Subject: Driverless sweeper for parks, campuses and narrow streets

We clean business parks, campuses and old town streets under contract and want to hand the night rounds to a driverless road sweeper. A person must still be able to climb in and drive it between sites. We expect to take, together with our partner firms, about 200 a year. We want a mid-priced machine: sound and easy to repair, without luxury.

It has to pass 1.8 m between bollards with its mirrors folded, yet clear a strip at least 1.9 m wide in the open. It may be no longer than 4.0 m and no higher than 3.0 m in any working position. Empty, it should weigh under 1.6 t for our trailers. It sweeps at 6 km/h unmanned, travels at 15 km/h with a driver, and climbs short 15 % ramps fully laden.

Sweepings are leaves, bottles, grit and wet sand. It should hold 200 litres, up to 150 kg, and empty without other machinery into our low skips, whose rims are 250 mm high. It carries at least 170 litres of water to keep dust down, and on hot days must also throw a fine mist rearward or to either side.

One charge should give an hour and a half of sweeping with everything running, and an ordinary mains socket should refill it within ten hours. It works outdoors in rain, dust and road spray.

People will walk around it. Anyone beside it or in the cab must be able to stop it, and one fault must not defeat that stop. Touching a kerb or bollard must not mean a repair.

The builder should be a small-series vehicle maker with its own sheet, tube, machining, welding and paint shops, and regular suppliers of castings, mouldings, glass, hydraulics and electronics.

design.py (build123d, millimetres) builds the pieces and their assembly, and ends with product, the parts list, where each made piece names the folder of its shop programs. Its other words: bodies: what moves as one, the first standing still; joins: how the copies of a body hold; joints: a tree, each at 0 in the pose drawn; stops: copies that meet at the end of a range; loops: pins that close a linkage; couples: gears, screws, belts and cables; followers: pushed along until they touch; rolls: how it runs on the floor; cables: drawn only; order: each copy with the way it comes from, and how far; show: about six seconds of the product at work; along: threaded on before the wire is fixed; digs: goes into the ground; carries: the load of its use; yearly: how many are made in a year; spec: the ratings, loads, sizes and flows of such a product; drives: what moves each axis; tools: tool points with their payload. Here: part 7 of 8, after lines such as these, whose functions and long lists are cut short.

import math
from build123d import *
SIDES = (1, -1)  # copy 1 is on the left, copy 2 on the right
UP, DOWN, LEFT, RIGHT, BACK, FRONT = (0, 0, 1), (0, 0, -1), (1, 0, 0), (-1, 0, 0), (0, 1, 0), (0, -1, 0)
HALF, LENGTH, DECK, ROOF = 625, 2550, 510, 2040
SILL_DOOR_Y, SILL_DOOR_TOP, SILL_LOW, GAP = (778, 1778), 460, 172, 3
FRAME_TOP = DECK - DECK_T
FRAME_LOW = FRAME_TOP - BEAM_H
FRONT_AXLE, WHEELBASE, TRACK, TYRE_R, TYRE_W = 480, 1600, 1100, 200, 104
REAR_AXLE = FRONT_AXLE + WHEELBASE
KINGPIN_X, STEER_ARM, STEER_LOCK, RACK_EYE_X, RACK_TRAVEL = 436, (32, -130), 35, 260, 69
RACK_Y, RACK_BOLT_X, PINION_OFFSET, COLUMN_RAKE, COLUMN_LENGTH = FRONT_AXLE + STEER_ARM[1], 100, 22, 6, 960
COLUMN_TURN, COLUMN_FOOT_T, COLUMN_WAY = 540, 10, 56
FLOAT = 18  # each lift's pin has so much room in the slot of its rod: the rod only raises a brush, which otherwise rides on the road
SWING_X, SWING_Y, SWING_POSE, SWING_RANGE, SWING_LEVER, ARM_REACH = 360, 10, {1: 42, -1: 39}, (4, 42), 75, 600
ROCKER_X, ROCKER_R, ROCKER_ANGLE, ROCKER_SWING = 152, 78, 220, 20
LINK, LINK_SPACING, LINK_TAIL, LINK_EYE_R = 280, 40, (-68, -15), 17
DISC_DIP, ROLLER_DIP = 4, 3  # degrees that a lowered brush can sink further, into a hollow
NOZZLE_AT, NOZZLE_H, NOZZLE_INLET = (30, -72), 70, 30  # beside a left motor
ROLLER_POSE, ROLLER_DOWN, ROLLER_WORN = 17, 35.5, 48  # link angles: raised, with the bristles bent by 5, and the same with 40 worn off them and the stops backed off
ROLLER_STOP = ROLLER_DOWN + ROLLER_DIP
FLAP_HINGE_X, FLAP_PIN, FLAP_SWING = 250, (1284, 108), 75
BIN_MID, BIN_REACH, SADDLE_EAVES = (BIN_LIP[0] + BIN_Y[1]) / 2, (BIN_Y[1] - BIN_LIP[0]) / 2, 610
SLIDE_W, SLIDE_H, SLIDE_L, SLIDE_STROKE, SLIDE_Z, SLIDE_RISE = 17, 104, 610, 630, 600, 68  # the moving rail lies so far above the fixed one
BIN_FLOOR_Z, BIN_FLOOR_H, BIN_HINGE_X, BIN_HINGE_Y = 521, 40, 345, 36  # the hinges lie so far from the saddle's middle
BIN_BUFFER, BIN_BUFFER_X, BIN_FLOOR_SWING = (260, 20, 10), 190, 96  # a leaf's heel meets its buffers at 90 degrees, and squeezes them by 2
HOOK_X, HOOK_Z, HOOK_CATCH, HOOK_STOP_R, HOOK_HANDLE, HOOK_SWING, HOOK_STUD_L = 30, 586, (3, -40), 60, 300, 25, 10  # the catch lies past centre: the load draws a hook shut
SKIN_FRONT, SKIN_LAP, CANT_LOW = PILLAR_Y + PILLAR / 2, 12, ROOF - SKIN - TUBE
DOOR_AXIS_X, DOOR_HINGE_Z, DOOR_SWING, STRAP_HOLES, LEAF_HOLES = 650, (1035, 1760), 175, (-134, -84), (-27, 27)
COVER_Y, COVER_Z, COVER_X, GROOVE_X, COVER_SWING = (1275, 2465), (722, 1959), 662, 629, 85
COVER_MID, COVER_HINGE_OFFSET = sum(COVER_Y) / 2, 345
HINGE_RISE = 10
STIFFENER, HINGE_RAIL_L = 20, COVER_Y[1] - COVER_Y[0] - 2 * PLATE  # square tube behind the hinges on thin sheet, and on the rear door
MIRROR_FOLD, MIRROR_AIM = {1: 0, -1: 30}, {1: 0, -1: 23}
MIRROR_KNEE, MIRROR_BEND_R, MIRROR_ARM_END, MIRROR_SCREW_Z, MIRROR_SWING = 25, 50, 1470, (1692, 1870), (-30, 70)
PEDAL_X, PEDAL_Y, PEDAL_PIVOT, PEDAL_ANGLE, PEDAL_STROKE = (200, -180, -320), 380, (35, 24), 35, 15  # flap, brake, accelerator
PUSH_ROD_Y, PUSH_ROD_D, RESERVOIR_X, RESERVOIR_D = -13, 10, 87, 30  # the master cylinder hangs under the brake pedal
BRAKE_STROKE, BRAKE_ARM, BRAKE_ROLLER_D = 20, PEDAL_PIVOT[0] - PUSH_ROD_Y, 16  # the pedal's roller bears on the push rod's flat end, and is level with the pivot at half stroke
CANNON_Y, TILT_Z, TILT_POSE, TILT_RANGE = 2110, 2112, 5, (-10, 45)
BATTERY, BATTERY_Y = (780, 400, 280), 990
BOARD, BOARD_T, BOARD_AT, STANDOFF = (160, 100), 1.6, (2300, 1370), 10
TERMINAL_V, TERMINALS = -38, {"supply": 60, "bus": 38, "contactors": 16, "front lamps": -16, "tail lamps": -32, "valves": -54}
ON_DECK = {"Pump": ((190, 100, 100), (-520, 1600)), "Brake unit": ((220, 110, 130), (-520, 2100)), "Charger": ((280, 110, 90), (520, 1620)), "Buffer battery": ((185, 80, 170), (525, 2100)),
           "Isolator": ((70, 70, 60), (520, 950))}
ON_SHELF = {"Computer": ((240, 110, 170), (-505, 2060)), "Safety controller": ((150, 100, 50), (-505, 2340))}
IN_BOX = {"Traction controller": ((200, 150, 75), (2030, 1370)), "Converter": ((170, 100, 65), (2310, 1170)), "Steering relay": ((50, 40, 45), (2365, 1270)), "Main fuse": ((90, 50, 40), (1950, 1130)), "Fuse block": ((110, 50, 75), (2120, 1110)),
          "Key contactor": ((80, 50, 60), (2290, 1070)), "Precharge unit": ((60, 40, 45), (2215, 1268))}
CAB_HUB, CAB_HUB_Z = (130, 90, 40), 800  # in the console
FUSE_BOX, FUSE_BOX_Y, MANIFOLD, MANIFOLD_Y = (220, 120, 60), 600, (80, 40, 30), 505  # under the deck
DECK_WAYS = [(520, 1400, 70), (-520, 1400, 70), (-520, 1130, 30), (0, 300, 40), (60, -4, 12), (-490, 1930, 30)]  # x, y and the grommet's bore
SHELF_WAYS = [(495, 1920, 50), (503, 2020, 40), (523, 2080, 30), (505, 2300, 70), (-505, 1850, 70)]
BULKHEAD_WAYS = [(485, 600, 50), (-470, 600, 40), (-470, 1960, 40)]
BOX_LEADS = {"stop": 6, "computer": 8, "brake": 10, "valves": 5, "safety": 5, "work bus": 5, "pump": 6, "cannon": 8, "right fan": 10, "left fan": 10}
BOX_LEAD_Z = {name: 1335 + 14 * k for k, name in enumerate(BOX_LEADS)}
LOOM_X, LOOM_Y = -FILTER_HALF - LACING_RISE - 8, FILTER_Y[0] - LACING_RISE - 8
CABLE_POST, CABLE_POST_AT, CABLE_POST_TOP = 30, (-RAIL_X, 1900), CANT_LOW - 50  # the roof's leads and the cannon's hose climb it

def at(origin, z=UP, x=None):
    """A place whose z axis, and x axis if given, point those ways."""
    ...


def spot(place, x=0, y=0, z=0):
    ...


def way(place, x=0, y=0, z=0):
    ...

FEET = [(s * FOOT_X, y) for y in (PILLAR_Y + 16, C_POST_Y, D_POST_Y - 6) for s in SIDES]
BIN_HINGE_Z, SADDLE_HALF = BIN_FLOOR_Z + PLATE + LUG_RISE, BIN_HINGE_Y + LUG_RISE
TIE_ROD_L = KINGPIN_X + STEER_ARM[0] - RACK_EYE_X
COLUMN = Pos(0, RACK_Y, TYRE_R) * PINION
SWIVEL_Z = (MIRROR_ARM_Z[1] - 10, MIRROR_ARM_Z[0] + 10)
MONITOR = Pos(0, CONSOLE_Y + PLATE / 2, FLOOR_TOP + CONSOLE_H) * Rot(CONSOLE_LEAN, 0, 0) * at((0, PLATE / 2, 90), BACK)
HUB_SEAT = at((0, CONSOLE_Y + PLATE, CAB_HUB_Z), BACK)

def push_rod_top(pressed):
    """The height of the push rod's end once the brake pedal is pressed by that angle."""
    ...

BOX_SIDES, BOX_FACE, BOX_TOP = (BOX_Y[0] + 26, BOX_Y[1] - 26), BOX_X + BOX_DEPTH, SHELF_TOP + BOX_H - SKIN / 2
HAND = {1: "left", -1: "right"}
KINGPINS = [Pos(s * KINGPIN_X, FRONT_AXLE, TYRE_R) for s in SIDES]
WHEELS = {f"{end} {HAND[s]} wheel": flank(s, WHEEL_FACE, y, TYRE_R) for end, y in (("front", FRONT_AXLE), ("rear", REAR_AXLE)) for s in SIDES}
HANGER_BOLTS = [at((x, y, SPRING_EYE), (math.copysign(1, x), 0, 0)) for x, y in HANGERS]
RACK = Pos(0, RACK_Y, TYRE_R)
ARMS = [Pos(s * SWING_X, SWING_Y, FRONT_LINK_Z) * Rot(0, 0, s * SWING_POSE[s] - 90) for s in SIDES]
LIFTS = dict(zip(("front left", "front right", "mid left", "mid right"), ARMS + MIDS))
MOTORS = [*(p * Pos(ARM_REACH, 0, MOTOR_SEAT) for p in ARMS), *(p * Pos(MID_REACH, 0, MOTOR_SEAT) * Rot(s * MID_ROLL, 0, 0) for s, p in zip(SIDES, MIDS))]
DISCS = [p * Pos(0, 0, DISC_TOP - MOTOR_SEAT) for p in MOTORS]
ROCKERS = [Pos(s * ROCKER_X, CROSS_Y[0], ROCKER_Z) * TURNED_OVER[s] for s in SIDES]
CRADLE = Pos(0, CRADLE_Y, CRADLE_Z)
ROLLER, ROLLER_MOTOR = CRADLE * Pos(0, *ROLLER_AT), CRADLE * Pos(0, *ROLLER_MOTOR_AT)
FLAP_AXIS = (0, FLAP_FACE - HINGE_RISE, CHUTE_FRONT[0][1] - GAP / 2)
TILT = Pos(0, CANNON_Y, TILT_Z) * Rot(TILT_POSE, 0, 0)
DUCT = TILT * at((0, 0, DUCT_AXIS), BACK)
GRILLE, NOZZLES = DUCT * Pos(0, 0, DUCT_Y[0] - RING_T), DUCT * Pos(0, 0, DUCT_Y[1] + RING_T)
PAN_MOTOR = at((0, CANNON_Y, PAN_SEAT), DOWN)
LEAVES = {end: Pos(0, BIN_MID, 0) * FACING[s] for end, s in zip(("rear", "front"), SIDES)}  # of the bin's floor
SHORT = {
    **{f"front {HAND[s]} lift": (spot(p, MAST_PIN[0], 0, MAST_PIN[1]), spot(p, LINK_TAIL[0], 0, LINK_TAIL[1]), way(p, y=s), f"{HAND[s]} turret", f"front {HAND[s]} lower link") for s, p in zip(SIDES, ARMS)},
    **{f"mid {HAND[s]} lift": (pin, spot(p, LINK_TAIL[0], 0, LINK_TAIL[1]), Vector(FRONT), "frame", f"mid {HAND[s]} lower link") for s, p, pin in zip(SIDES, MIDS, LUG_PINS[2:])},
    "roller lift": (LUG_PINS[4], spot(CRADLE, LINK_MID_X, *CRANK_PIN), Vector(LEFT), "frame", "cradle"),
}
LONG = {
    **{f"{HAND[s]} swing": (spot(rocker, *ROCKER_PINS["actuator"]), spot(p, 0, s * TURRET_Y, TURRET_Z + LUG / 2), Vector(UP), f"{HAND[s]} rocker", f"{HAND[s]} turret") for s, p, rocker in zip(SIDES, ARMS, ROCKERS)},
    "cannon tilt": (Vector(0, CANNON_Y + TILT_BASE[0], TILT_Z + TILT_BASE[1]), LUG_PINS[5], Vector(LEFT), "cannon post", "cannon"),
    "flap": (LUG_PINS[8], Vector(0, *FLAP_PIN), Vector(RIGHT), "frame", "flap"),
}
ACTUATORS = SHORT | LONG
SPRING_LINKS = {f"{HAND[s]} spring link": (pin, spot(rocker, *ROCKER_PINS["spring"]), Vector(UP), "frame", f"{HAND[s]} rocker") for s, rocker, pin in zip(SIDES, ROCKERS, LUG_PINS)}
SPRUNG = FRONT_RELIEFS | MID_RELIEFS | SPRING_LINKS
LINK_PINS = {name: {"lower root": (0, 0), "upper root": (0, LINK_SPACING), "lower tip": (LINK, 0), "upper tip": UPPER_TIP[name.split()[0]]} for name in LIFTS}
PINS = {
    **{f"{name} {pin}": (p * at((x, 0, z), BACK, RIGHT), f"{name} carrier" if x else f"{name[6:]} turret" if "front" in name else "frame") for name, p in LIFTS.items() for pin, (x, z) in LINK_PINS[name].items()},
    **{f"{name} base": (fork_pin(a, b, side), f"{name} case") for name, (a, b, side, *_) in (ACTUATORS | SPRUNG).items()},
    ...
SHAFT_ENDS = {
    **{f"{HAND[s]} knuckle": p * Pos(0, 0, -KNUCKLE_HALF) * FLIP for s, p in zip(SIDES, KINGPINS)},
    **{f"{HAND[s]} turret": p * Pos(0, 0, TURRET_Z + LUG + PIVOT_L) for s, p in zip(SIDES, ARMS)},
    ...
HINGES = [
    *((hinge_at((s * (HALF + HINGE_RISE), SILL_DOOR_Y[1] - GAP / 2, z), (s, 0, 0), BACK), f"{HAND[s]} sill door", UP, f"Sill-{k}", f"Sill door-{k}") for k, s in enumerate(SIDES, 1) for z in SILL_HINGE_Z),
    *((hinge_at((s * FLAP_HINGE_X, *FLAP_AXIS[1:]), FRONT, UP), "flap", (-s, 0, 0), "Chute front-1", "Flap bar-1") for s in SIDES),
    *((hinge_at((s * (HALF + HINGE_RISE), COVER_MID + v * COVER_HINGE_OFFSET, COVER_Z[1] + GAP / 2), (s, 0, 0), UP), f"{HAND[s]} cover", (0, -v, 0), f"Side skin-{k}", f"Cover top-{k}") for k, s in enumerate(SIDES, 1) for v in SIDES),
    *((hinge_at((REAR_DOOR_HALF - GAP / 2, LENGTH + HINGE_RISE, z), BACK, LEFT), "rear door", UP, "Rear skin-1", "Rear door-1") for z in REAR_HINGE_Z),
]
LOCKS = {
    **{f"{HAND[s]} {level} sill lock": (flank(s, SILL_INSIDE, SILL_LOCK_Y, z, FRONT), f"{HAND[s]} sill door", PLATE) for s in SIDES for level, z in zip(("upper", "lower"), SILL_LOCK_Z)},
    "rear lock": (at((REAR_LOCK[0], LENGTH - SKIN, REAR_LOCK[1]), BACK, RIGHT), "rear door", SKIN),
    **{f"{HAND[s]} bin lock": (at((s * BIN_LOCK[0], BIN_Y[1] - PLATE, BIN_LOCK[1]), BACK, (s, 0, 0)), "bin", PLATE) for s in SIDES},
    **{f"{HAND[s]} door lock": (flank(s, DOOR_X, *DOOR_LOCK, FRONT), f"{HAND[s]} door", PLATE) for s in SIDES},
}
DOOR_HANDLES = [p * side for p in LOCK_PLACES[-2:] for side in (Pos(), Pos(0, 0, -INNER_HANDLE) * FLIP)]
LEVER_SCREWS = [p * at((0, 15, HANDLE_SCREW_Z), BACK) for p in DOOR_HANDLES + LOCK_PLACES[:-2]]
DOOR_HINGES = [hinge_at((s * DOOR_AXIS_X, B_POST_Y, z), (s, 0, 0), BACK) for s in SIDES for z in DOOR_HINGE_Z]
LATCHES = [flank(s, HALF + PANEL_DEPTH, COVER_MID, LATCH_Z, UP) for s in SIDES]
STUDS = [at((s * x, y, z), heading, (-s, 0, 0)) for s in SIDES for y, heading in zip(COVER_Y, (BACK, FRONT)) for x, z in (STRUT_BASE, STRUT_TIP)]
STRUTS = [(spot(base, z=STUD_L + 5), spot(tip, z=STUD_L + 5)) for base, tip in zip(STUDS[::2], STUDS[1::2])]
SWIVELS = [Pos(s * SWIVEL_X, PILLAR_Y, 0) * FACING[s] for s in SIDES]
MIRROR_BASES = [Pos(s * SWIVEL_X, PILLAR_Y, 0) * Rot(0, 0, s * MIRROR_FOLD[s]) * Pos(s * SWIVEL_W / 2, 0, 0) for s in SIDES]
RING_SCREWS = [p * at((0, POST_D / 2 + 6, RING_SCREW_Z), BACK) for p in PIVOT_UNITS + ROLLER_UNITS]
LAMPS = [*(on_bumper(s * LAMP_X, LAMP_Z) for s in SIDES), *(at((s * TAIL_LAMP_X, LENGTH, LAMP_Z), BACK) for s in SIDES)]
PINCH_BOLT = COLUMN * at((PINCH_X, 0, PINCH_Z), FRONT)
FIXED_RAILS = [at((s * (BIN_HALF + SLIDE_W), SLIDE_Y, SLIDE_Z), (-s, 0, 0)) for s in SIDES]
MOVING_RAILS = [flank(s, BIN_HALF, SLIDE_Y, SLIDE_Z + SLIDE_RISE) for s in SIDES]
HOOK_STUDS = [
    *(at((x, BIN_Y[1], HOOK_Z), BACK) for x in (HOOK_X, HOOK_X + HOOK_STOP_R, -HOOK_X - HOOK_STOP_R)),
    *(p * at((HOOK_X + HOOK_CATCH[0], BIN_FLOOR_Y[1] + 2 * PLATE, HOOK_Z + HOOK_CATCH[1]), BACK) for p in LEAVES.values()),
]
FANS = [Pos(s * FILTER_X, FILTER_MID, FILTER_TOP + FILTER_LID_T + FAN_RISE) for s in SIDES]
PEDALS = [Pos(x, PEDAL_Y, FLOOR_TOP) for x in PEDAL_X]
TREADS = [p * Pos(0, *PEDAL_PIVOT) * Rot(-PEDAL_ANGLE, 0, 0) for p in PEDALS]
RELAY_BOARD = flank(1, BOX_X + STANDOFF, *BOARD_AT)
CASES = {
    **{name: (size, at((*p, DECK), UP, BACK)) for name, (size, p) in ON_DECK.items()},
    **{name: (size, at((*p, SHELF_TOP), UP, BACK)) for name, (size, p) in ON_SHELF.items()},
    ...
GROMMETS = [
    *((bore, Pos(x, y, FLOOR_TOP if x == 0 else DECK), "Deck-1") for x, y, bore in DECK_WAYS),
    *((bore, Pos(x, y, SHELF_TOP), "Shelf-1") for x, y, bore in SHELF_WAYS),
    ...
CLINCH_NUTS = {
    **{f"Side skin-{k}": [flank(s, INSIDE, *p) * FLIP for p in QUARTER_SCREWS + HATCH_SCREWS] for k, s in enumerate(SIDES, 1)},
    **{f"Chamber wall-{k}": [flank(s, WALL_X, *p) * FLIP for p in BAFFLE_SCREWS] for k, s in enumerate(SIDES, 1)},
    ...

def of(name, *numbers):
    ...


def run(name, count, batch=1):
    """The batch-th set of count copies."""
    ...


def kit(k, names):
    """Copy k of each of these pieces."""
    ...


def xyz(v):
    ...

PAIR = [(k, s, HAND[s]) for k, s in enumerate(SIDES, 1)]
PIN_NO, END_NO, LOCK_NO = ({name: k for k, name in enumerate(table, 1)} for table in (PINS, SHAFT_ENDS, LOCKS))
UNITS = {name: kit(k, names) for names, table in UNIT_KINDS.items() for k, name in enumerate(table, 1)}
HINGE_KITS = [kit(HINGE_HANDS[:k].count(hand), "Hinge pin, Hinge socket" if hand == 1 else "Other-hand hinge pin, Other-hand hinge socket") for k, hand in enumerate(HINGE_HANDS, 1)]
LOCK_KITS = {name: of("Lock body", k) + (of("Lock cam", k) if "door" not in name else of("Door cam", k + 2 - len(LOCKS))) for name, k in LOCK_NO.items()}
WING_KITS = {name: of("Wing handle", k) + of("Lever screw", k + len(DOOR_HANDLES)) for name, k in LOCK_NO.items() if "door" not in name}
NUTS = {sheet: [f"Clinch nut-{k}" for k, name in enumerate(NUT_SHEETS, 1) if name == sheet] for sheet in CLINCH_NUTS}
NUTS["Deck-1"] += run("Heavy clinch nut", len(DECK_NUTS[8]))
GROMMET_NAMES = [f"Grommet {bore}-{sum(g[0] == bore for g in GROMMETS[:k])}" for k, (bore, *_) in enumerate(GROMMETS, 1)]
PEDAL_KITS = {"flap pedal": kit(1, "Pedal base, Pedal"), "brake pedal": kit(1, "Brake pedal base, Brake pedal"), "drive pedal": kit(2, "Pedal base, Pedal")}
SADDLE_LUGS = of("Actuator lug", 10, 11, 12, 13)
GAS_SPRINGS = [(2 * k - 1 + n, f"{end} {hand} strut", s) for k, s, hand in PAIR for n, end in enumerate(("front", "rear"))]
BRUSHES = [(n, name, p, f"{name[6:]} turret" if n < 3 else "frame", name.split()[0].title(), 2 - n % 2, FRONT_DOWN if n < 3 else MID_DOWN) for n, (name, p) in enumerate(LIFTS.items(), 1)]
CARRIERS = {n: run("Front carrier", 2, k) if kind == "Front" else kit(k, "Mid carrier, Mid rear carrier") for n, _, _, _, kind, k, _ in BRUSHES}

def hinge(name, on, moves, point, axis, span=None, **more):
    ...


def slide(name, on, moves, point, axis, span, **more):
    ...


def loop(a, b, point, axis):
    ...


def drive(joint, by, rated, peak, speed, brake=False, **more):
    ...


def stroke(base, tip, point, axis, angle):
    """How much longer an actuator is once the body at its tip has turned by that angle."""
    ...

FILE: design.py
# Each axis that an actuator moves: its point, its direction and its range
AXES = {
    **{f"{name} lift": (p.position, way(p, y=1), (0, angle + DISC_DIP)) for _, name, p, *_, angle in BRUSHES},
    "roller lift": (CRADLE.position, RIGHT, (0, ROLLER_STOP - ROLLER_POSE)),
    **{f"{HAND[s]} swing": (p.position, (0, 0, s), [a - SWING_POSE[s] for a in SWING_RANGE]) for s, p in zip(SIDES, ARMS)},
    "cannon tilt": (TILT.position, LEFT, [a - TILT_POSE for a in TILT_RANGE]),
    "flap": (Vector(FLAP_AXIS), RIGHT, (0, FLAP_SWING)),
}
STROKES = {name: [stroke(*ACTUATORS[name][:2], point, axis, a) for a in span] for name, (point, axis, span) in AXES.items()}
# The same for each axis that a pinned spring bears on
SPRUNG_AXES = {f"{name} relief": AXES[f"{name} lift"] for name in LIFTS} | {f"{HAND[s]} spring link": (p.position, (0, 0, s), (-ROCKER_SWING, ROCKER_SWING)) for s, p in zip(SIDES, ROCKERS)}
SILL_DOOR_SWING, REAR_DOOR_SWING = 100, 180  # the rear door opens right back, so that it adds no length while the bin is out
BIN_FREE = {"rear lock": 90, "rear door": REAR_DOOR_SWING, "left bin lock": 90, "right bin lock": 90}
RUNNERS_OUT = BIN_FREE | {f"{hand} runner": SLIDE_STROKE / 2 for hand in HAND.values()}
BIN_OUT = RUNNERS_OUT | {"bin": SLIDE_STROKE / 2}
LOCK_AXES = {name: FRONT if name in ("rear lock", "left bin lock") else BACK if "bin" in name else LEFT if "sill" in name else RIGHT for name in LOCKS}

JOINTS = [
    hinge("steering", "frame", "steering shaft", COLUMN.position, way(COLUMN, z=1), (-COLUMN_TURN, COLUMN_TURN)),
    slide("rack", "frame", "rack", RACK.position, LEFT, (-RACK_TRAVEL, RACK_TRAVEL)),
    hinge("roller", "cradle", "roller", ROLLER.position, RIGHT),
    hinge("roller motor", "cradle", "roller motor", ROLLER_MOTOR.position, RIGHT),
    hinge("cannon pan", "frame", "cannon post", PAN_MOTOR.position, UP, (-90, 90)),
    hinge("cannon fan", "cannon", "cannon fan", GRILLE.position, way(GRILLE, z=-1)),
    hinge("rear door", "frame", "rear door", HINGES[-1][0].position, DOWN, (0, REAR_DOOR_SWING), after={"rear lock": 90}),
    *(slide(f"{HAND[s]} runner", "frame", f"{HAND[s]} runner", p.position, BACK, (0, SLIDE_STROKE / 2), after=BIN_FREE) for s, p in zip(SIDES, FIXED_RAILS)),
    slide("bin", "left runner", "bin", MOVING_RAILS[0].position, BACK, (0, SLIDE_STROKE / 2), after=RUNNERS_OUT),
    hinge("bin hook", "bin", "bin hook", HOOK_STUDS[0].position, FRONT, (0, HOOK_SWING), after=BIN_OUT, holds_by="hand"),
    hinge("front hook", "bin", "front hook", (-HOOK_X, BIN_MID, HOOK_Z), BACK, (0, HOOK_SWING), after=BIN_OUT, holds_by="hand"),
    *(hinge(f"{end} bin floor", "bin", f"{end} bin floor", spot(p, 0, BIN_HINGE_Y, BIN_HINGE_Z), way(p, x=-1), (0, BIN_FLOOR_SWING), after=BIN_OUT | {hook.lower(): HOOK_SWING}, holds_by=of(hook, 1) + of("Hook stud", k))
      for (end, p), hook, k in zip(LEAVES.items(), ("Bin hook", "Front hook"), (4, 5))),
    slide("push rod", "frame", "push rod", spot(PEDALS[1], y=PUSH_ROD_Y), DOWN, (0, math.ceil(push_rod_top(0) - push_rod_top(BRAKE_STROKE)))),
    *(hinge(name, "frame", name, p.position, LEFT, (0, BRAKE_STROKE if "brake" in name else PEDAL_STROKE), holds_by=unit) for (name, unit), p in zip(PEDAL_KITS.items(), TREADS)),
    *(hinge(name, door, name, p.position, LOCK_AXES[name], (0, 90), holds_by=LOCK_KITS[name]) for name, (p, door, _) in LOCKS.items()),
    *(hinge(f"{hand} rocker", "frame", f"{hand} rocker", *SPRUNG_AXES[f"{hand} spring link"][:2]) for hand in HAND.values()),
]
LOOPS, FOLLOWERS = [], [{"joint": "push rod", "between": ["Push rod-1", "Brake pedal-1"], "toward": -1}]
STOPS = [
    {"joint": "roller lift", "at": ROLLER_STOP - ROLLER_POSE, "between": ["Crank link-1", "Stop screw-1"]},
    *({"joint": f"{end} bin floor", "at": BIN_FLOOR_SWING, "between": of("Bin floor", k) + of("Bin buffer", 2 * k)} for k, end in enumerate(LEAVES, 1)),
    *({"joint": hook, "at": angle, "between": pair} for hook, pair in (("bin hook", ["Bin hook-1", "Hook stud-2"]), ("front hook", ["Hook lever-1", "Hook stud-3"])) for angle in (0, HOOK_SWING)),
]
DRIVES = [
    drive("steering", kit(1, "Column, Column shaft"), 25, 45, 400),
    drive("roller motor", kit(1, "Roller motor, Roller motor shaft"), 9.5, 19, 9000),
    drive("cannon pan", kit(1, "Pan motor, Pan shaft"), 20, 30, 30, True),  # no brake: its worm locks itself
    drive("cannon fan", kit(1, "Cannon motor, Cannon fan"), 1.5, 3, 16800),
]
for name, (base, tip, side, on, moves) in ACTUATORS.items():
    point, axis, span = AXES[name]
    # the joints that stand still while this axis moves
    link = f"{on.split()[0]} spring link"
    still = [f"{on.split()[0]} swing actuator", link] if "turret" in on else ["cannon pan"] if "cannon" in on else [link] if "rocker" in on else []
    still = dict.fromkeys(still, 0)
    held = still | ({f"{name} float.slide": 0} if name in SHORT else {})
    JOINTS += [
        hinge(name, "frame", moves, point, axis) if "rocker" in on else hinge(name, on, moves, point, axis, span, after=held),
        hinge(f"{name} case", on, f"{name} case", base, side),
        slide(f"{name} actuator", f"{name} case", f"{name} rod", tip, tip - base, sorted(STROKES[name]), after=held),
    ]
    if name in SHORT:
        riding = slide(f"{name} float", f"{name} rod", f"{name} pin", tip, tip - base, None, after=still | {f"{name} actuator": STROKES[name][1]}, holds_by="load")
        JOINTS.append(riding | {"type": "turn-slide", "about": xyz(side), "range": {"slide": [0, FLOAT]}})  # the round pin is free to turn in its slot
        STOPS += [{"joint": f"{name} float.slide", "at": end, "between": [f"Pin-{PIN_NO[f'{name} tip']}", UNITS[name][1]]} for end in (0, FLOAT)]
    LOOPS.append(loop(PINS[f"{name} tip"][1], moves, tip, side))
    DRIVES.append(drive(f"{name} actuator", UNITS[name], 1500, 2000, 12, True))  # no brake: its screw locks itself
for name, (base, tip, side, on, moves) in SPRUNG.items():
    point, axis, span = SPRUNG_AXES[name]
    centred = {"after": {f"{name.split()[0]} swing actuator": 0}, "holds_by": UNITS[name]} if name in SPRING_LINKS else {}
    JOINTS += [hinge(f"{name} case", on, f"{name} case", base, side), slide(name, f"{name} case", f"{name} rod", tip, tip - base, sorted(stroke(base, tip, point, axis, a) for a in span), **centred)]
    LOOPS.append(loop(f"{name} rod", moves, tip, side))
for n, name, p, on, *_ in BRUSHES:
    across = way(p, y=1)
    JOINTS += [
        hinge(f"{name} upper link", on, f"{name} upper link", spot(p, z=LINK_SPACING), across),
        hinge(f"{name} carrier", f"{name} lower link", f"{name} carrier", spot(p, LINK), across),
        hinge(f"{name} disc", f"{name} carrier", f"{name} disc", DISCS[n - 1].position, way(DISCS[n - 1], z=-1 if n % 2 else 1)),
    ]
    reach, rise = LINK_PINS[name]["upper tip"]
    LOOPS.append(loop(f"{name} upper link", f"{name} carrier", spot(p, reach, 0, rise), across))
    DRIVES.append(drive(f"{name} disc", kit(n, "Disc motor, Disc shaft"), 11, 25, 660))
COVER_AXES = {s: ((s * (HALF + HINGE_RISE), COVER_MID, COVER_Z[1] + GAP / 2), (0, -s, 0)) for s in SIDES}
for k, s, hand in PAIR:
    JOINTS += [
        hinge(f"{hand} kingpin", "frame", f"{hand} knuckle", KINGPINS[k - 1].position, UP, (-STEER_LOCK, STEER_LOCK)),
        hinge(f"{hand} tie rod", "rack", f"{hand} tie rod", (s * RACK_EYE_X, RACK_Y, TYRE_R), UP),
        hinge(f"front {hand} wheel", f"{hand} knuckle", f"front {hand} wheel", WHEELS[f"front {hand} wheel"].position, LEFT),
        hinge(f"rear {hand} wheel", "frame", f"rear {hand} wheel", WHEELS[f"rear {hand} wheel"].position, LEFT),
        hinge(f"{hand} dust fan", "frame", f"{hand} dust fan", FANS[k - 1].position, UP),
        hinge(f"{hand} door", "frame", f"{hand} door", DOOR_HINGES[2 * k - 1].position, (0, 0, s), (0, DOOR_SWING), after={f"{hand} door lock": 90, f"{hand} mirror": MIRROR_FOLD[s]}, holds_by=kit(2 * k, "Door leaf, Door strap")),
        hinge(f"{hand} sill door", "frame", f"{hand} sill door", HINGES[2 * k - 1][0].position, (0, 0, s), (0, SILL_DOOR_SWING), after={f"{hand} {level} sill lock": 90 for level in ("upper", "lower")}),
        hinge(f"{hand} mirror", "frame", f"{hand} mirror", spot(SWIVELS[k - 1], z=SWIVEL_Z[0]), (0, 0, -s), [a + MIRROR_FOLD[s] for a in MIRROR_SWING], holds_by=kit(k, "Mirror foot, Mirror swivel")),
        hinge(f"{hand} latch", "frame", f"{hand} latch", LATCHES[k - 1].position, (s, 0, 0), (0, 90), holds_by=kit(k, "Latch body, Latch lever")),
        hinge(f"{hand} cover", "frame", f"{hand} cover", *COVER_AXES[s], (0, COVER_SWING), after={f"{hand} latch": 90}, holds_by=kit(2 * k, "Strut tube, Strut rod")),
    ]
    LOOPS.append(loop(f"{hand} tie rod", f"{hand} knuckle", (s * (RACK_EYE_X + TIE_ROD_L), RACK_Y, TYRE_R), UP))
    STOPS += [{"joint": f"{hand} door", "at": DOOR_SWING, "between": kit(k, "Door knob, Door holder")}, {"joint": f"{hand} sill door", "at": 0, "between": kit(k, "Sill door, Keeper")}]
    DRIVES += [
        drive(f"rear {hand} wheel", ["Drive axle-1", f"Half shaft-{k}"], 140, 425, 560, True, **{"with": f"rear {HAND[-s]} wheel"}),  # 19 Nm up to 1500 rpm, which is 7 km/h; a driver gets 20 km/h in the weakened field
        drive(f"{hand} dust fan", kit(k, "Dust fan, Dust fan wheel"), 2, 4, 16800),
    ]
for (_, name, s), (base, tip) in zip(GAS_SPRINGS, STRUTS):
    JOINTS += [hinge(name, "frame", name, base, BACK), slide(f"{name} rod", name, f"{name} rod", tip, tip - base, (0, stroke(base, tip, *COVER_AXES[s], COVER_SWING)))]
    LOOPS.append(loop(f"{name} rod", f"{HAND[s]} cover", tip, BACK))

COUPLES = [
    {"follows": "rack", "drive": "steering", "ratio": RACK_TRAVEL / COLUMN_TURN, "between": ["Rack-1", "Pinion-1"], "unit": True},
    {"follows": "roller", "drive": "roller motor", "between": ["Roller pulley-1", "Motor pulley-1"], "belt": "Belt-1"},
]


# ---------------------------------------------------------------- Order of assembly

def put(names, toward=UP, travel=100):
    return {"put": names, "from": xyz(Vector(toward).normalized()), "travel": travel}


def lead(names, *moves):
    return {"put": names, "path": [xyz(move) for move in moves]}


def singly(names, toward=UP, travel=100):
    """One step for each copy."""
    return [put([name], toward, travel) for name in names]


def aside(name, steps, toward=UP, travel=100):
    """A group that is built aside and then fitted."""
    return [{"group": name, "steps": steps}, put([f"@{name}"], toward, travel)]


def pinned(name, *further):
    place, k = PINS[name][0], PIN_NO[name]
    return [lead(of("Pin", k), way(place, z=36), *further), put(of("Pin clip", k), way(place, x=-1), 18)]


def capped(name):
    return singly(kit(END_NO[name], "End washer, End screw"), way(SHAFT_ENDS[name], z=1), 30)


def actuator(name, moves, base=(), tip=()):
    """An actuator and its two pins, each with its further way."""
    return [lead(UNITS[name], *moves), *pinned(f"{name} base", *base), *pinned(f"{name} tip", *tip)]


def hung(door, steps, toward):
    """A door with its weld-on hinges."""
    return aside(door, steps + [put(halves, toward) for halves, (_, body, *_) in zip(HINGE_KITS, HINGES) if body == door], toward)


def locked(name, *further):
    outward, k = way(LOCKS[name][0], z=1), LOCK_NO[name]
    wing = [put([piece], toward, 20) for piece, toward in zip(WING_KITS.get(name, []), (outward, way(LOCKS[name][0], y=1)))]
    return [lead(LOCK_KITS[name], outward * -40, *further), put(run("Lock screw", 2, k), outward, 30), *wing]


def clinched(sheet):
    """A sheet and its clinch nuts, which are pressed in before any welding."""
    return [put([sheet]), put(NUTS[sheet], way(CLINCH_NUTS[sheet][0], z=1), 20)]


def bearing(k):
    """A flange unit with its set screw."""
    return {"group": f"bearing {k}", "steps": [put(kit(k, "Flange housing, Flange ring")), put(of("Ring screw", k), way(RING_SCREWS[k - 1], z=1), 40)]}


def case_screws(*names):
    return [screw for name in names for screw in run("Case screw", 2, list(CASES).index(name) + 1)]


def grommet_steps(wall, *further):
    """The grommets of one piece, each with its further way."""
    return [lead([name], way(place, z=25), *further) for name, (_, place, seat) in zip(GROMMET_NAMES, GROMMETS) if seat == wall]


def brush_steps(n, name, place, _, kind, k, angle):
    across, axis, steps = way(place, y=1), way(DISCS[n - 1], z=1), []
    for level, first in (("upper", 1), ("lower", 0)):
        steps += aside(f"{name} {level} link", [put(of(f"{level.title()} link", n)), put(run("Link bush", 4, n)[first::2], across, 30)], DOWN, 400) + pinned(f"{name} {level} root")
    head = [put(of("Motor plate", n)), put(CARRIERS[n]), *singly(of("Arm web", k) * (kind == "Front")), put(kit(n, "Disc motor, Disc shaft"), axis), *singly(["Guard-1"] * (n == 1), DOWN)]
    head += [put(run("Motor screw", 4, n), -axis), put(of("Disc hub", n), -axis), *capped(f"{name} disc"), put(of("Spray nozzle" if kind == "Front" else "Mid spray nozzle", k), axis)]
    return steps + aside(f"{name} head", head, DOWN, 450) + pinned(f"{name} lower tip") + pinned(f"{name} upper tip")


def spring_steps(axle):
    steps = [put(run("Leaf spring", 2, axle))]
    for n, s in zip((2 * axle - 1, 2 * axle), SIDES):
        steps += [put(run("Hanger sleeve", 2, n), (s, 0, 0)), *aside(f"spring plate {n}", [put(of("Spring plate", n)), put(run("Fork ear", 2, n + 2))]), put(run("Spring bolt", 2, n)), put(of("Damper", n)), *pinned(f"damper {n} foot", (0, 30, 0), (0, 0, 400))]
    return steps


BELOW = (0, 0, -500)
CHASSIS = [
    put(["Cross member-1"]), put(run("Rail", 2)), put(run("Cross member", 8)[1:]), put(run("Outrigger", 10)), put(run("Sill rail", 2)),
    *(step for k, _, hand in PAIR for step in aside(f"{hand} chamber wall", clinched(f"Chamber wall-{k}"), DOWN, 1000)), *aside("chute back", clinched("Chute back-1"), UP, 1000), put(["Chute front-1"], UP, 1000),
    *aside("deck", clinched("Deck-1"), UP, 600), *singly(kit(1, "Closing plate, Chute mouth"), BACK), put(["Bumper-1"], FRONT), put(["Tail plate-1"], BACK),
    put(run("Keeper", 2) + run("Spring hanger", 8) + run("Damper bracket", 8) + run("Swing bracket", 2) + run("Actuator post", 4) + run("Mid cheek", 4) + of("Actuator lug", 3, 4, 5, 7, 8, 9), DOWN, 400),
    put(run("Pivot sleeve", 2) + run("Swing stop", 2) + run("Mid web", 2), DOWN, 400), put(run("Actuator lug", 2), DOWN), put(run("Fork ear", 4), DOWN, 300),
    *(step for k, s, _ in PAIR for step in singly(kit(k, "Sill, Step"), (s, 0, 0))),
    put(run("Leg", 6) + ["Nose box-1"], UP, 550), put(run("Shelf beam", 2)), put(["Bearer-1"], FRONT, 150), lead(["Bearer-2"], (0, -100, 0), (0, 0, 100)),
    *aside("shelf", clinched("Shelf-1")), put(run("Tank stop", 2) + run("Tank side stop", 2)), *singly(run("Filter wall", 2), UP, 500),
    put(run("Lacing bar", 3), FRONT), put(run("Lacing bar", 3, 2), RIGHT), *singly(kit(1, "Filter lid, Cable post"), UP, 500),
    *hung("flap", [*clinched("Flap bar-1"), put(["Flap lever-1"], FRONT)], FRONT), *singly(kit(1, "Flap, Flap strip"), DOWN), put(run("Flap screw", 4), FRONT),
    put(of("Pivot bush", 1, 3), DOWN), lead(of("Pivot bush", 2, 4), (0, 0, 27), (0, 100, 0), (0, 0, -200)),
    put(["Mouth gasket-1"], BACK, 800), lead(["Rim gasket-1"], (0, 0, -20), (0, 800, 0)),
    put(["Floor-1"]), put(run("Fuse box screw", 4)), put(kit(1, "Fuse box, Manifold"), DOWN, 500), put(run("Fuse box nut", 4), DOWN, 500),
    put(kit(1, "Master cylinder, Push rod"), DOWN, 500), *(put(unit) for unit in PEDAL_KITS.values()), put(run("Floor screw", 4) + run("Pedal screw", 6), UP, 1300),
]
FRONT_AXLE_STEPS = [put(["Axle beam-1"]), put(run("Pivot sleeve", 2, 2)), put(of("Pivot bush", 5, 7), DOWN), put(of("Pivot bush", 6, 8)), put(kit(1, "Rack housing, Rack, Pinion"), FRONT), put(run("Rack bolt", 2), FRONT, 40)]
ROLLER_STEPS = [put(["Roller shaft-1"]), put(["Roller key-2"]), put(["Roller-1"], LEFT, 950)]
PIVOTS, LINKS, SILL_DOORS, WHEEL_STEPS = [], [], [], []
for k, s, hand in PAIR:
    out, back = Vector(s, 0, 0), Vector(-s, 0, 0)
    FRONT_AXLE_STEPS += [
        *aside(f"{hand} knuckle", [put(of("Knuckle", k)), put(run("Knuckle lug", 2, k), back), put(of("Spindle", k), out), put(of("Steering arm", k), FRONT)], out), put(of("Kingpin", k), UP, 170), *capped(f"{hand} knuckle"),
        *aside(f"{hand} hub", [put(of("Front hub", k)), put(kit(2 * k - 1, "Bearing cone, Bearing cup"), back), put(of("Hub seal", k), back)], out, 130),
        put(kit(2 * k, "Bearing cone, Bearing cup"), out), *singly(kit(k, "Spindle washer, Spindle nut, Spindle locknut, Hub cap"), out),
        put(of("Tie rod", k), FRONT), *pinned(f"{hand} tie rod inner"), *pinned(f"{hand} tie rod outer"),
    ]
    baffle = [*clinched(f"Baffle-{k}"), *singly(kit(k, "Stop block, Skirt, Skirt strip"), out), put(run("Skirt screw", 3, k), out), put(of("Stop screw", k), DOWN), put(of("Stop nut", k))]
    ROLLER_STEPS += [put(of("Roller spacer", k), out, 130), *aside(f"{hand} baffle", baffle, out, 130)]
    PIVOTS += [
        bearing(k), put([f"@bearing {k}"], out, 300), lead(run("Pivot bolt", 2, k), back * 45, (0, -80, 0), BELOW), put(run("Pivot nut", 2, k) + of("Link washer", k), out, 300), lead(of("Key", k), (0, 0, 10), out * 300),
    ]
    link = [put([("Crank link-1", "Motor link-1")[k - 1]]), bearing(k + 2), put([f"@bearing {k + 2}"], back), put(run("Bearing bolt", 2, k), back)]
    LINKS += [put(run("Baffle screw", 6, k), out, 15), {"group": f"{hand} link", "steps": link}, lead([f"@{hand} link"], out * 100, BELOW), *capped(f"cradle {hand}")]
    SILL_DOORS += hung(f"{hand} sill door", [put(of("Sill door", k))], out) + [step for level in ("upper", "lower") for step in locked(f"{hand} {level} sill lock", back * 60, BELOW)]
    WHEEL_STEPS += [step for n in (k, k + 2) for step in (put(kit(n, "Rim, Tyre"), out, 200), put(run("Wheel bolt", 5, n), out))]
RUNNING_GEAR = [
    *aside("front axle", FRONT_AXLE_STEPS + spring_steps(1), DOWN, 600),
    *aside("rear axle", [put(["Drive axle-1", *run("Half shaft", 2)]), *spring_steps(2)], DOWN, 600),
    *(step for n, place in enumerate(HANGER_BOLTS, 1) for step in (put(of("Hanger bolt", n), way(place, z=1), 85), lead(of("Hanger nut", n), way(place, z=-30), (0, -70 if n % 2 else 70, 0), BELOW))),
    *(step for n, s in enumerate(2 * SIDES, 1) for step in pinned(f"damper {n} top", (s * 70, 70, 0), BELOW)),
]
SWEEPING_GEAR = [
    *singly(["Flap-2", "Flap strip-2"], DOWN), put(run("Flap screw", 4, 2), BACK, 30),
    put(["Cross shaft-1"], LEFT, 1100), *PIVOTS, *aside("roller", ROLLER_STEPS, DOWN, 450), *LINKS,
    lead(kit(1, "Roller motor, Roller motor shaft"), (70, 0, 0), BELOW), put(run("Motor washer", 4), RIGHT, 300), put(run("Roller motor screw", 4) + run("Guard spacer", 2), RIGHT, 300), lead(["Roller key-1"], (0, 0, 10), (-300, 0, 0)),
    *aside("belt drive", [put(["Belt-1"]), put(kit(1, "Motor pulley, Roller pulley"), RIGHT)], RIGHT, 300), *capped("roller"), *capped("roller motor"), put(["Belt guard-1"], RIGHT, 300), put(run("Guard screw", 2), RIGHT, 300),
    *actuator("roller lift", [(0, 0, -32), (0, 20, 0), (300, 0, 0)], [(250, 0, 0)], [(250, 0, 0)]), *actuator("flap", [(0, -60, -14), BELOW], [(0, -80, 0), BELOW]), *SILL_DOORS,
]
for brush in BRUSHES:
    n, name, place, _, kind, k, _ = brush
    s, hand, behind = SIDES[k - 1], name.split()[1], way(place, x=-1)
    if kind == "Front":
        turret, end = [put(of("Turret", k)), put(kit(k, "Arm post, Mast")), put(run("Turret cheek", 2, k), DOWN)], END_NO[f"{hand} turret"]
        SWEEPING_GEAR += aside(f"{hand} arm", turret + brush_steps(*brush) + actuator(f"{name} lift", [behind * 100]) + actuator(f"{name} relief", [behind * 60]), DOWN, 500)
        SWEEPING_GEAR += [lead(of("End washer", end), (0, 0, 5), (s * 38, 0, 0), (0, 130, 0), BELOW), put(of("End screw", end))]
        SWEEPING_GEAR += [lead(of("Rocker", k), (-s * 40, 0, 0), BELOW), *pinned(f"{hand} rocker", (0, 50, 0), BELOW)]
        SWEEPING_GEAR += actuator(f"{hand} spring link", [(-s * 45, 0, 0), (0, 0, -50), (0, -500, 0)], [(s * 50, -20, 0), BELOW], [(s * 40, 50, 0), BELOW])
        SWEEPING_GEAR += actuator(f"{hand} swing", [way(place, y=-45 * s), BELOW], [(-s * 70, -20, 0), BELOW], [(-s * 80, -30, 0), BELOW])
    else:
        units = [f"{name} lift", f"{name} relief"]
        SWEEPING_GEAR += [step for unit in units for step in (lead(UNITS[unit], BELOW), *pinned(f"{unit} base", (0, -80, 0), BELOW))] + brush_steps(*brush) + [step for unit in units for step in pinned(f"{unit} tip")]
    SWEEPING_GEAR += [put(names, way(DISCS[n - 1], z=-1)) for names in (of(f"{kind} disc", k), run("Disc washer", 3, n), run("Disc screw", 3, n))]

BIN_STEPS = [
    put(["Bin trough-1"]), *aside("bin saddle", [put(["Bin saddle-1"]), put(SADDLE_LUGS, DOWN)], DOWN, 200), put(["Bin front-1"], FRONT), put(["Bin back-1"], BACK),
    put(["Hook tube-1"], BACK, 600), put(["Bin handle-1", *run("Hook stud", 3)], BACK), put(run("Bin buffer", 4), DOWN),
]
for k, (end, place) in enumerate(LEAVES.items(), 1):
    BIN_STEPS += aside(f"{end} bin floor", [put(of("Bin floor", k)), put(run("Fork ear", 4, k + 3)), put(of("Hook stud", k + 3), way(place, y=1)), put(of("Floor seal", k))], DOWN)
    BIN_STEPS += [step for n, s, _ in PAIR for step in pinned(f"{end} floor hinge {n}", (0, 0, 34), way(place, x=200 * s))]
BIN_STEPS += [
    put(["Hook shaft-1"], BACK, 600), put(["Front hook-1"], FRONT, 30), *capped("front hook jaw"), put(kit(1, "Bin hook, Hook lever"), BACK), *capped("front hook lever"), put(run("Hook clip", 3), RIGHT, 20),
]
FILTER_STEPS = []

for k, s, hand in PAIR:
    out, back = Vector(s, 0, 0), Vector(-s, 0, 0)
    BIN_STEPS += [*aside(f"{hand} slide", [put(of("Bin rail", k)), put(of("Slide runner", k) + of("Slide rail", k, k + 2), back), put(run("Slide screw", 4, k), out)], out), lead(run("Bin screw", 4, k), back * 100, (0, 0, 500))]
    cartridge = [put(of("Filter", k)), put(of("Filter cushion", 2 * k - 1), DOWN, 450), put(of("Filter cushion", 2 * k) + of("Shaker", k), UP, 450), put(case_screws(f"Shaker {k}"), UP, 450)]
    FILTER_STEPS += [*aside(f"{hand} filter", cartridge, UP, 450), put(run("Fan spacer", 4, k)), put(kit(k, "Dust fan, Dust fan wheel")), put(run("Fan screw", 4, k))]
BOX_STEPS = [
    put(["Box back-1"]), put([f"{name}-1" for name in IN_BOX] + run("Contactor", 2) + run("Board spacer", 6), LEFT),
    put(case_screws(*IN_BOX, "Contactor 1", "Contactor 2") + ["Relay board-1"], LEFT), put(run("Board screw", 6) + ["Cable entry-1"], LEFT),
]
EQUIPMENT = [
    *grommet_steps("Deck-1"), *grommet_steps("Shelf-1"),
    *(step for name, (_, (x, _)) in (ON_DECK | ON_SHELF).items() for step in (put(of(name, 1), (x, 0, 0), 200), lead(case_screws(name), (0, 0, 20), (x / 2, 0, 0)))),
    *FILTER_STEPS,
    put(run("Tank pad", 8)), *aside("tank", [put(["Tank-1"]), put(["Tank cap-1"]), put(["Tank outlet-1"], DOWN)]), put(run("Tank strap", 2), UP, 650), put(run("Strap bolt", 4)),
    {"group": "switch box", "steps": BOX_STEPS}, lead(["@switch box"], (0, 0, 10), (200, 0, 0)), put(run("Box screw", 2), UP, 30), put(["Box seal-1"], LEFT, 200), put(["Box cover-1"], LEFT, 200), put(run("Cover screw", 4), LEFT),
    *aside("bin", BIN_STEPS, BACK, 800), put(run("Bin rail screw", 10), DOWN, 500), put(of("Sonar", 2, 3), BACK), put(of("Sonar nut", 2, 3), FRONT, 30),
    *(step for _, s, hand in PAIR for step in locked(f"{hand} bin lock", (0, -100, 0), (s * 400, 0, 0))), put(["Battery-1"]), put(run("Battery screw", 4)),
    *aside("console", [*clinched("Console-1"), put(["Console foot-1"], DOWN), put(["Cab hub-1"], BACK), put(case_screws("Cab hub"), BACK)]), put(run("Console screw", 2, 2), UP, 1300),
    lead(run("Console screw", 2), (0, 0, 250), (0, -400, 0)), put(["Monitor-1"], way(MONITOR, z=1)), put(run("Monitor screw", 2), way(MONITOR, z=-1)),
    put(kit(1, "Column, Column shaft"), way(COLUMN, z=1), 300), lead(run("Column screw", 4), (0, 0, 40), (0, 200, 0), (0, 0, 1300)),
    lead(["Pinion screw-1"], way(PINCH_BOLT, z=100), BELOW), lead(["Pinion nut-1"], way(PINCH_BOLT, z=-25), BELOW), put(["Steering wheel-1"], way(COLUMN, z=1)), *capped("steering shaft"),
    put(["Nose sensor-1"], BACK, 150), put(of("Sensor screw", 5, 6), FRONT), put(["Sonar-1"], FRONT), put(["Sonar nut-1"], BACK, 30),
    *(step for n, (p, lamp) in enumerate(zip(LAMPS, run("Amber lamp", 2) + run("Tail lamp", 2)), 1) for step in (put([lamp], way(p, z=1)), put(run("Lamp screw", 2, n), way(p, z=1)))),
]
CANNON_AXIS = way(DUCT, z=1)
CANNON_STEPS = [
    put(["Fan barrel-1"]), put(["Duct ring-2"], CANNON_AXIS), put(run("Barrel stay", 3), -CANNON_AXIS), put(["Duct ring-1"], -CANNON_AXIS),
    *(put(of("Duct half", k), way(DUCT, y=s), 200) for k, s, _ in PAIR), put(["Duct keel-1"], DOWN), put(run("Tilt ear", 2) + ["Actuator lug-6"], DOWN),
    *aside("cannon fan", [put(["Grille-1"]), put(kit(1, "Cannon motor, Cannon fan"), CANNON_AXIS), put(run("Fan motor screw", 3), -CANNON_AXIS)], -CANNON_AXIS, 250),
    put(run("Duct screw", 6), -CANNON_AXIS), put(["Nozzle ring-1"], CANNON_AXIS), put(run("Duct screw", 3, 3), CANNON_AXIS),
    *aside("cannon post", [*singly(kit(1, "Pan post, Post cap, Tilt head")), put(["Pan seal-1"], DOWN)], DOWN), *pinned("cannon trunnion"), *actuator("cannon tilt", [(0, 0, -100)]),
]
SHELL = [
    put(["Header-1"]), put(run("Pillar", 2)), put(run("Cant rail", 2)), put(run("Roof bow", 5)), put(["Pan pad-1"]), put(run("Door post", 2) + run("Body post", 4), DOWN), put(run("Pillar foot", 2) + run("Post foot", 4), DOWN),
    *aside("seat base", clinched("Seat base-1"), FRONT, 40), *singly(["Bulkhead-1", "Rear skin-1"], BACK), *singly(kit(1, "Roof, Pan collar")), put(run("Strut post", 2) + ["Keeper-3", "Hinge rail-5"], FRONT),
    *(step for n, *_ in GAS_SPRINGS for step in singly([f"Pad-{n + 2}", f"Strut stud-{2 * n - 1}"], way(STUDS[2 * n - 1], z=1))),
]
FITTINGS, OUT_OF_CAB = [], (0, -1300, 0)
for k, s, hand in PAIR:
    out, back = Vector(s, 0, 0), Vector(-s, 0, 0)
    skin = [*clinched(f"Side skin-{k}"), put(of("Lower panel", k), out), put(kit(k, "Pad, Hinge rail"), back)]
    struts = [(n, way(STUDS[2 * n - 1], z=1)) for n in (2 * k - 1, 2 * k)]
    handles = [step for n in (2 * k - 1, 2 * k) for step in (put(of("Door handle", n), way(DOOR_HANDLES[n - 1], z=1), 40), put(of("Lever screw", n), way(LEVER_SCREWS[n - 1], z=1), 20))]
    cover = [*singly(kit(k, "Cover top, Cover middle, Cover bottom"), out), put(of("Hinge rail", k + 2), back), put(run("Cover end", 2, k), back), *(put(of("Strut stud", 2 * n), heading) for n, heading in struts), put(of("Cover handle", k), out), put(run("Handle screw", 2, k), back)]
    door = [*clinched(f"Door frame-{k}"), put(of("Door glass", k), out), put([f"{hand.title()} door trim-1"], out), put(run("Door button", 2, k), out), *(put(kit(n, "Door leaf, Door strap"), out) for n in (2 * k - 1, 2 * k)), put(of("Door knob", k), out), put(run("Strap screw", 4, k) + of("Knob screw", k), back)]
    mirror_steps = [put(kit(k, "Mirror foot, Mirror swivel")), *singly([f"Mirror stay-{k}", f"{hand.title()} mirror arm-1"], way(MIRROR_BASES[k - 1], x=s)), put(of("Mirror strut", k), FRONT), put(of("Mirror", k), DOWN)]
    SHELL += [*aside(f"{hand} skin", skin, out), put(of("Corner bracket", k), (s, -1, 0))]
    FITTINGS += [
        *grommet_steps(f"Pillar-{k}", out * 100), *singly(kit(k, "Door seal, Quarter seal, Hatch seal"), out), *hung(f"{hand} cover", cover, out), put(kit(k, "Latch body, Latch lever"), out), lead(run("Latch screw", 2, k), back * 100, BELOW),
        *(put(kit(n, "Strut tube, Strut rod"), heading, 40) for n, heading in struts), put(run("Strut clip", 4, k), back, 25), put(of("Quarter glass", k), out), put([f"{hand.title()} quarter trim-1"], out), put(run("Glass button", 4, k), out),
        *aside(f"{hand} hatch", [put(of("Hatch", k)), *singly(kit(k, "Stop collar, Stop button"), out), put(of("Button nut", k), back)], out), put(run("Hatch knob", 4, k), out),
        put(of("Door holder", k), out), *aside(f"{hand} door", door, out), lead(run("Leaf screw", 4, k) + of("Holder screw", k), back * 140, OUT_OF_CAB), *locked(f"{hand} door lock", back * 140, OUT_OF_CAB), *handles,
        put(run("Rivet nut", 2, k), out), *aside(f"{hand} mirror", mirror_steps, out), put(run("Mirror screw", 2, k), out, 20), put(of("Corner sensor", k), DOWN), put(run("Sensor screw", 2, k)),
    ]
SHELL += [
    put(["Soffit-1"], FRONT, 200), put(run("Windscreen rail", 2), FRONT, 250), put(run("Windscreen stile", 2), FRONT, 250),
    *singly(kit(1, "Windscreen ledge, Fascia, Cap front"), FRONT, 250), *singly(kit(1, "Cap back, Cap top")), put(["Crown face-1"], FRONT), *aside("pedestal", clinched("Pedestal-1")), put(run("Pedestal end", 2)),
    *hung("rear door", [put(["Rear door rail-1"]), put(run("Rear door stile", 2)), put(["Rear door rail-2"]), put(["Rear door-1"], BACK)], BACK),
    *locked("rear lock", (0, -STIFFENER, 0), BELOW), lead(["Tail sensor-1"], (0, -50, 0), (0, 0, -900)), put(of("Sensor screw", 7, 8), BACK),
    *aside("seat", [put(["Seat lid-1"]), put(["Seat-1", "Switch panel-1"]), put(run("Seat screw", 4) + run("Panel screw", 2), DOWN)], UP, 50), put(run("Lid screw", 4)),
    *grommet_steps("Bulkhead-1", (0, 0, -1500)), *grommet_steps("Cap top-1", (0, 45, 0), (0, 0, -400), OUT_OF_CAB), put(["Roof grommet-1"]), *grommet_steps("Pedestal-1"),
    put(run("Aerial", 2)), *(lead(of("Aerial nut", k), (0, 0, -25), (0, 45, 0), (0, 0, -400), (-s * 100, 0, 0), OUT_OF_CAB) for k, s, _ in PAIR), put(["Radio aerial-1"]), put(["Aerial nut-3"], DOWN),
    put(kit(1, "Pan motor, Pan shaft"), DOWN), put(run("Seal washer", 4)), put(run("Pan screw", 4)), *FITTINGS,
    put(["Windscreen bond-1"], FRONT), *aside("windscreen", singly(kit(1, "Windscreen, Windscreen seal"), BACK), FRONT), put(["Display-1"], FRONT), put(run("Display screw", 4), FRONT),
    *aside("lidar", [put(["Lidar base-1"]), put(kit(1, "Lidar, Lidar window")), put(run("Lidar screw", 4), DOWN)]), put(run("Lidar base screw", 4)),
    *aside("cannon", CANNON_STEPS), put(["Post screw-1"], RIGHT, 30),
]
FOOT_WASHERS = run("End washer", len(SHAFT_ENDS) + len(FEET))[len(SHAFT_ENDS):]
BODY_STEPS = [{"group": "body", "steps": SHELL}, lead(["@body"], (0, 0, 10), (0, STIFFENER, 0), (0, 0, 1300))]  # it comes down a little to the rear, so that the rear door's frame passes the bin's handle
ORDER = CHASSIS + RUNNING_GEAR + SWEEPING_GEAR + WHEEL_STEPS + EQUIPMENT + BODY_STEPS + [lead(names, (0, 0, -300), (0, 60, 0), BELOW) for names in (FOOT_WASHERS, run("Foot screw", 6))]


# They are tied to the frame every 300 mm and end in keyed plugs; ties, plugs and hose clips aren't drawn

def cable(d, *way_points, finish="black rubber"):
    """Straight runs between the points, joined by bends; a body's name carries the points that follow it."""
    body, marks = "frame", []
    for point in way_points:
        if isinstance(point, str):
            body = point
        else:
            marks.append((body, Vector(point)))
    runs = [b - a for (_, a), (_, b) in zip(marks, marks[1:])]
    through = [[*marks[0], runs[0]]]
    for k, (before, after) in enumerate(zip(runs, runs[1:]), 1):
        body, corner = marks[k]
        reach = min(4.5 * d, before.length * (0.95 if k == 1 else 0.49), after.length * (0.95 if k == len(runs) - 1 else 0.49))
        through += [[body, corner - before.normalized() * reach, before], [body, corner + after.normalized() * reach, after]]
    through.append([*marks[-1], runs[-1]])
    return {"d": d, "finish": finish, "through": [[body, xyz(point), xyz(heading.normalized())] for body, point, heading in through]}


def face(name, x=0, y=0, z=1, out=0):
    """A point on a bought case, in halves of its length and width and in heights, and so far off its top."""
    (length, width, height), place = CASES[name]
    return spot(place, x * length / 2, y * width / 2, z * height + out)


def port(name, x=0, y=0, out=45):
    """Leaves a case by its top."""
    return [face(name, x, y), face(name, x, y, out=out)]


def upright(hole, dx, dy, z0, z1):
    """Passes a hole in the deck or the shelf, so far off its middle."""
    return [(hole[0] + dx, hole[1] + dy, z0), (hole[0] + dx, hole[1] + dy, z1)]


def level(hole, dx, dz, y0, y1):
    """Passes a hole in the bulkhead."""
    return [(hole[0] + dx, y0, hole[1] + dz), (hole[0] + dx, y1, hole[1] + dz)]


def leaving(name, start, x, *further, **finish):
    """A lead that climbs in the switch box at that x and leaves by the cable entry; further points without a height lie at its own."""
    z = BOX_LEAD_Z[name]
    flat = [(*point, z) if isinstance(point, tuple) and len(point) == 2 else point for point in further]
    return cable(BOX_LEADS[name], start, (x, start.Y, start.Z), (x, start.Y, z), (x, LOOM_Y, z), *flat, **finish)


def round_filters(end):
    """Along the filter box's front and right walls, and down to a point on the shelf's right side."""
    return [(LOOM_X, LOOM_Y), (LOOM_X, end.Y), (end.X, end.Y), end]


def down_right(dx, dy, z):
    """From the filter box's front wall down through the shelf's right grommet."""
    return [(RIGHT_SHELF[0] + dx, LOOM_Y), *upright(RIGHT_SHELF, dx, dy, 1150, z)]


def beside(points, *offset):
    """The way of one lead of a loom that follows these points; it lies so far off the first of them."""
    points = [Vector(p) for p in points]
    runs = [(b - a).normalized() for a, b in zip(points, points[1:])]
    course = [points[0] + Vector(offset)]
    for corner, before, after in zip(points[1:], runs, runs[1:] + runs[-1:]):
        mitre = before + after
        course.append(course[-1] + before * ((corner - course[-1]).dot(mitre) / before.dot(mitre)))
    return course


def from_hub(x, z):
    """Leaves the cab hub's underside, down to that height."""
    socket = spot(HUB_SEAT, x, CAB_HUB[1] / 2, CAB_HUB[2] / 2)
    return [socket, (x, socket.Y, z)]


def branch(x, y, z=0):
    """Leaves the fuse box under the deck."""
    return [(x, FUSE_BOX_Y + y, FRAME_TOP - FUSE_BOX[2]), (x, FUSE_BOX_Y + y, LOOM_Z + z)]


def outlet(x, y, z=0):
    """Leaves the water manifold."""
    return [(x, MANIFOLD_Y + y, FRAME_TOP - MANIFOLD[2]), (x, MANIFOLD_Y + y, LOOM_Z + z)]


def to_actuator(name, side):
    """Ends on the flank of an actuator's motor."""
    base, tip, motor, *_ = ACTUATORS[name]
    place = at(base, tip - base, motor)
    return [f"{name} case", spot(place, 38, side * 52, 100), spot(place, 38, side * 19, 100)]


def along_arm(name, place):
    """Over a brush's upper link and carrier, and up to the gland of its motor."""
    motor = MOTORS[list(LIFTS).index(name)]
    return [f"{name} upper link", spot(place, 160, 0, 72), f"{name} carrier", spot(motor, -79, 0, 60), spot(motor, -79, 0, 184), spot(motor, -56, 0, 184)]


def to_nozzle(name, place, s):
    """Beside that lead, and on to the brush's nozzle."""
    motor, (x, y) = MOTORS[list(LIFTS).index(name)], NOZZLE_AT
    return [f"{name} upper link", spot(place, 160, -s * 10, 74), f"{name} carrier", spot(motor, -125, -s * 24, 58), spot(motor, -55, s * y, NOZZLE_INLET), spot(motor, x - 6, s * y, NOZZLE_INLET)]


def into(place, x=0, y=0, z=0, out=30):
    """Ends on a face of a place, from its +z side, or from behind if out is negative."""
    return [spot(place, x, y, z + out), spot(place, x, y, z)]


POWER, WATER, PIPE = "#e06a1c rubber", "#2f6fb8 rubber", "copper"
LOOM_Z, PLUG_X, PLUG_Y, PLUG_Z = FRAME_LOW - 17, BATTERY[0] / 2 + 30, BATTERY_Y + 100, DECK + 175
BATTERY_SHELF, MOTOR_SHELF, FEED_SHELF, REAR_SHELF, RIGHT_SHELF = SHELF_WAYS
LEFT_DECK, RIGHT_DECK, SEAT_DECK, CAB_DECK, NOSE_DECK, BRAKE_DECK = DECK_WAYS
LEFT_WALL, RIGHT_WALL, HIGH_WALL = BULKHEAD_WAYS
TERMINAL = {name: spot(RELAY_BOARD, u, TERMINAL_V, BOARD_T) for name, u in TERMINALS.items()}
TILT_ACTUATOR = at(LONG["cannon tilt"][0], LONG["cannon tilt"][1] - LONG["cannon tilt"][0], LEFT)
NEAR_X, FAR_X, BOW_LOOM_Z = BOX_FACE - 34, BOX_FACE - 16, CANT_LOW - 5  # two layers of leads in the switch box, and one under the roof's bows
MOTOR_LOOM = [face("Traction controller", -0.1, -1, 0.8), (470, 2020, 1200), *upright(MOTOR_SHELF, 0, 0, 1090, 870), *upright(LEFT_DECK, -17, 4, 870, 443), (503, 1660, 443), (490, 1790, 392), (-140, 1790, 392),
              (-140, REAR_AXLE + 150, 400), (-140, REAR_AXLE + 150, TYRE_R + 135)]
FEED_LOOM = [face("Fuse block", -0.73), *upright(FEED_SHELF, 0, 0, 1110, 835), *upright(LEFT_DECK, 3, -18, 835, 445), (523, 1260, 445), (500, 1150, LOOM_Z - 4), (200, 1150, LOOM_Z - 4), (200, FUSE_BOX_Y + 45, LOOM_Z - 4), *branch(95, 45, -4)[::-1]]
CAB_LOOM = [*upright(REAR_SHELF, 27, -4, 1060, 800), *upright(LEFT_DECK, 18, -8, 800, 445), (538, 1250, 445), (512, 1130, LOOM_Z), (236, 1130, LOOM_Z), (236, 430, LOOM_Z), (110, 340, LOOM_Z - 28)]
DATA_LOOM = [*port("Computer", -0.85, 0.3, 45), *upright(RIGHT_SHELF, -16, 4, 1238, 760), (-480, 1420, 760), *level(RIGHT_WALL, -6, -4, 1330, 1200), *upright(SEAT_DECK, 0, 0, 596, 440), (-480, 1078, LOOM_Z - 10), (-225, 1078, LOOM_Z - 10),
             (-225, 450, LOOM_Z - 10), (-150, 420, LOOM_Z - 24), (-70, 335, LOOM_Z - 24)]
ROOF_LOOM = [*port("Computer", -0.6, -0.6, 70), (-465, CABLE_POST_AT[1], 1480), (-465, CABLE_POST_AT[1], 1985), (-575, 1740, 1988), (-575, 1480, 1988), *level(HIGH_WALL, 0, 0, 1360, 400)]
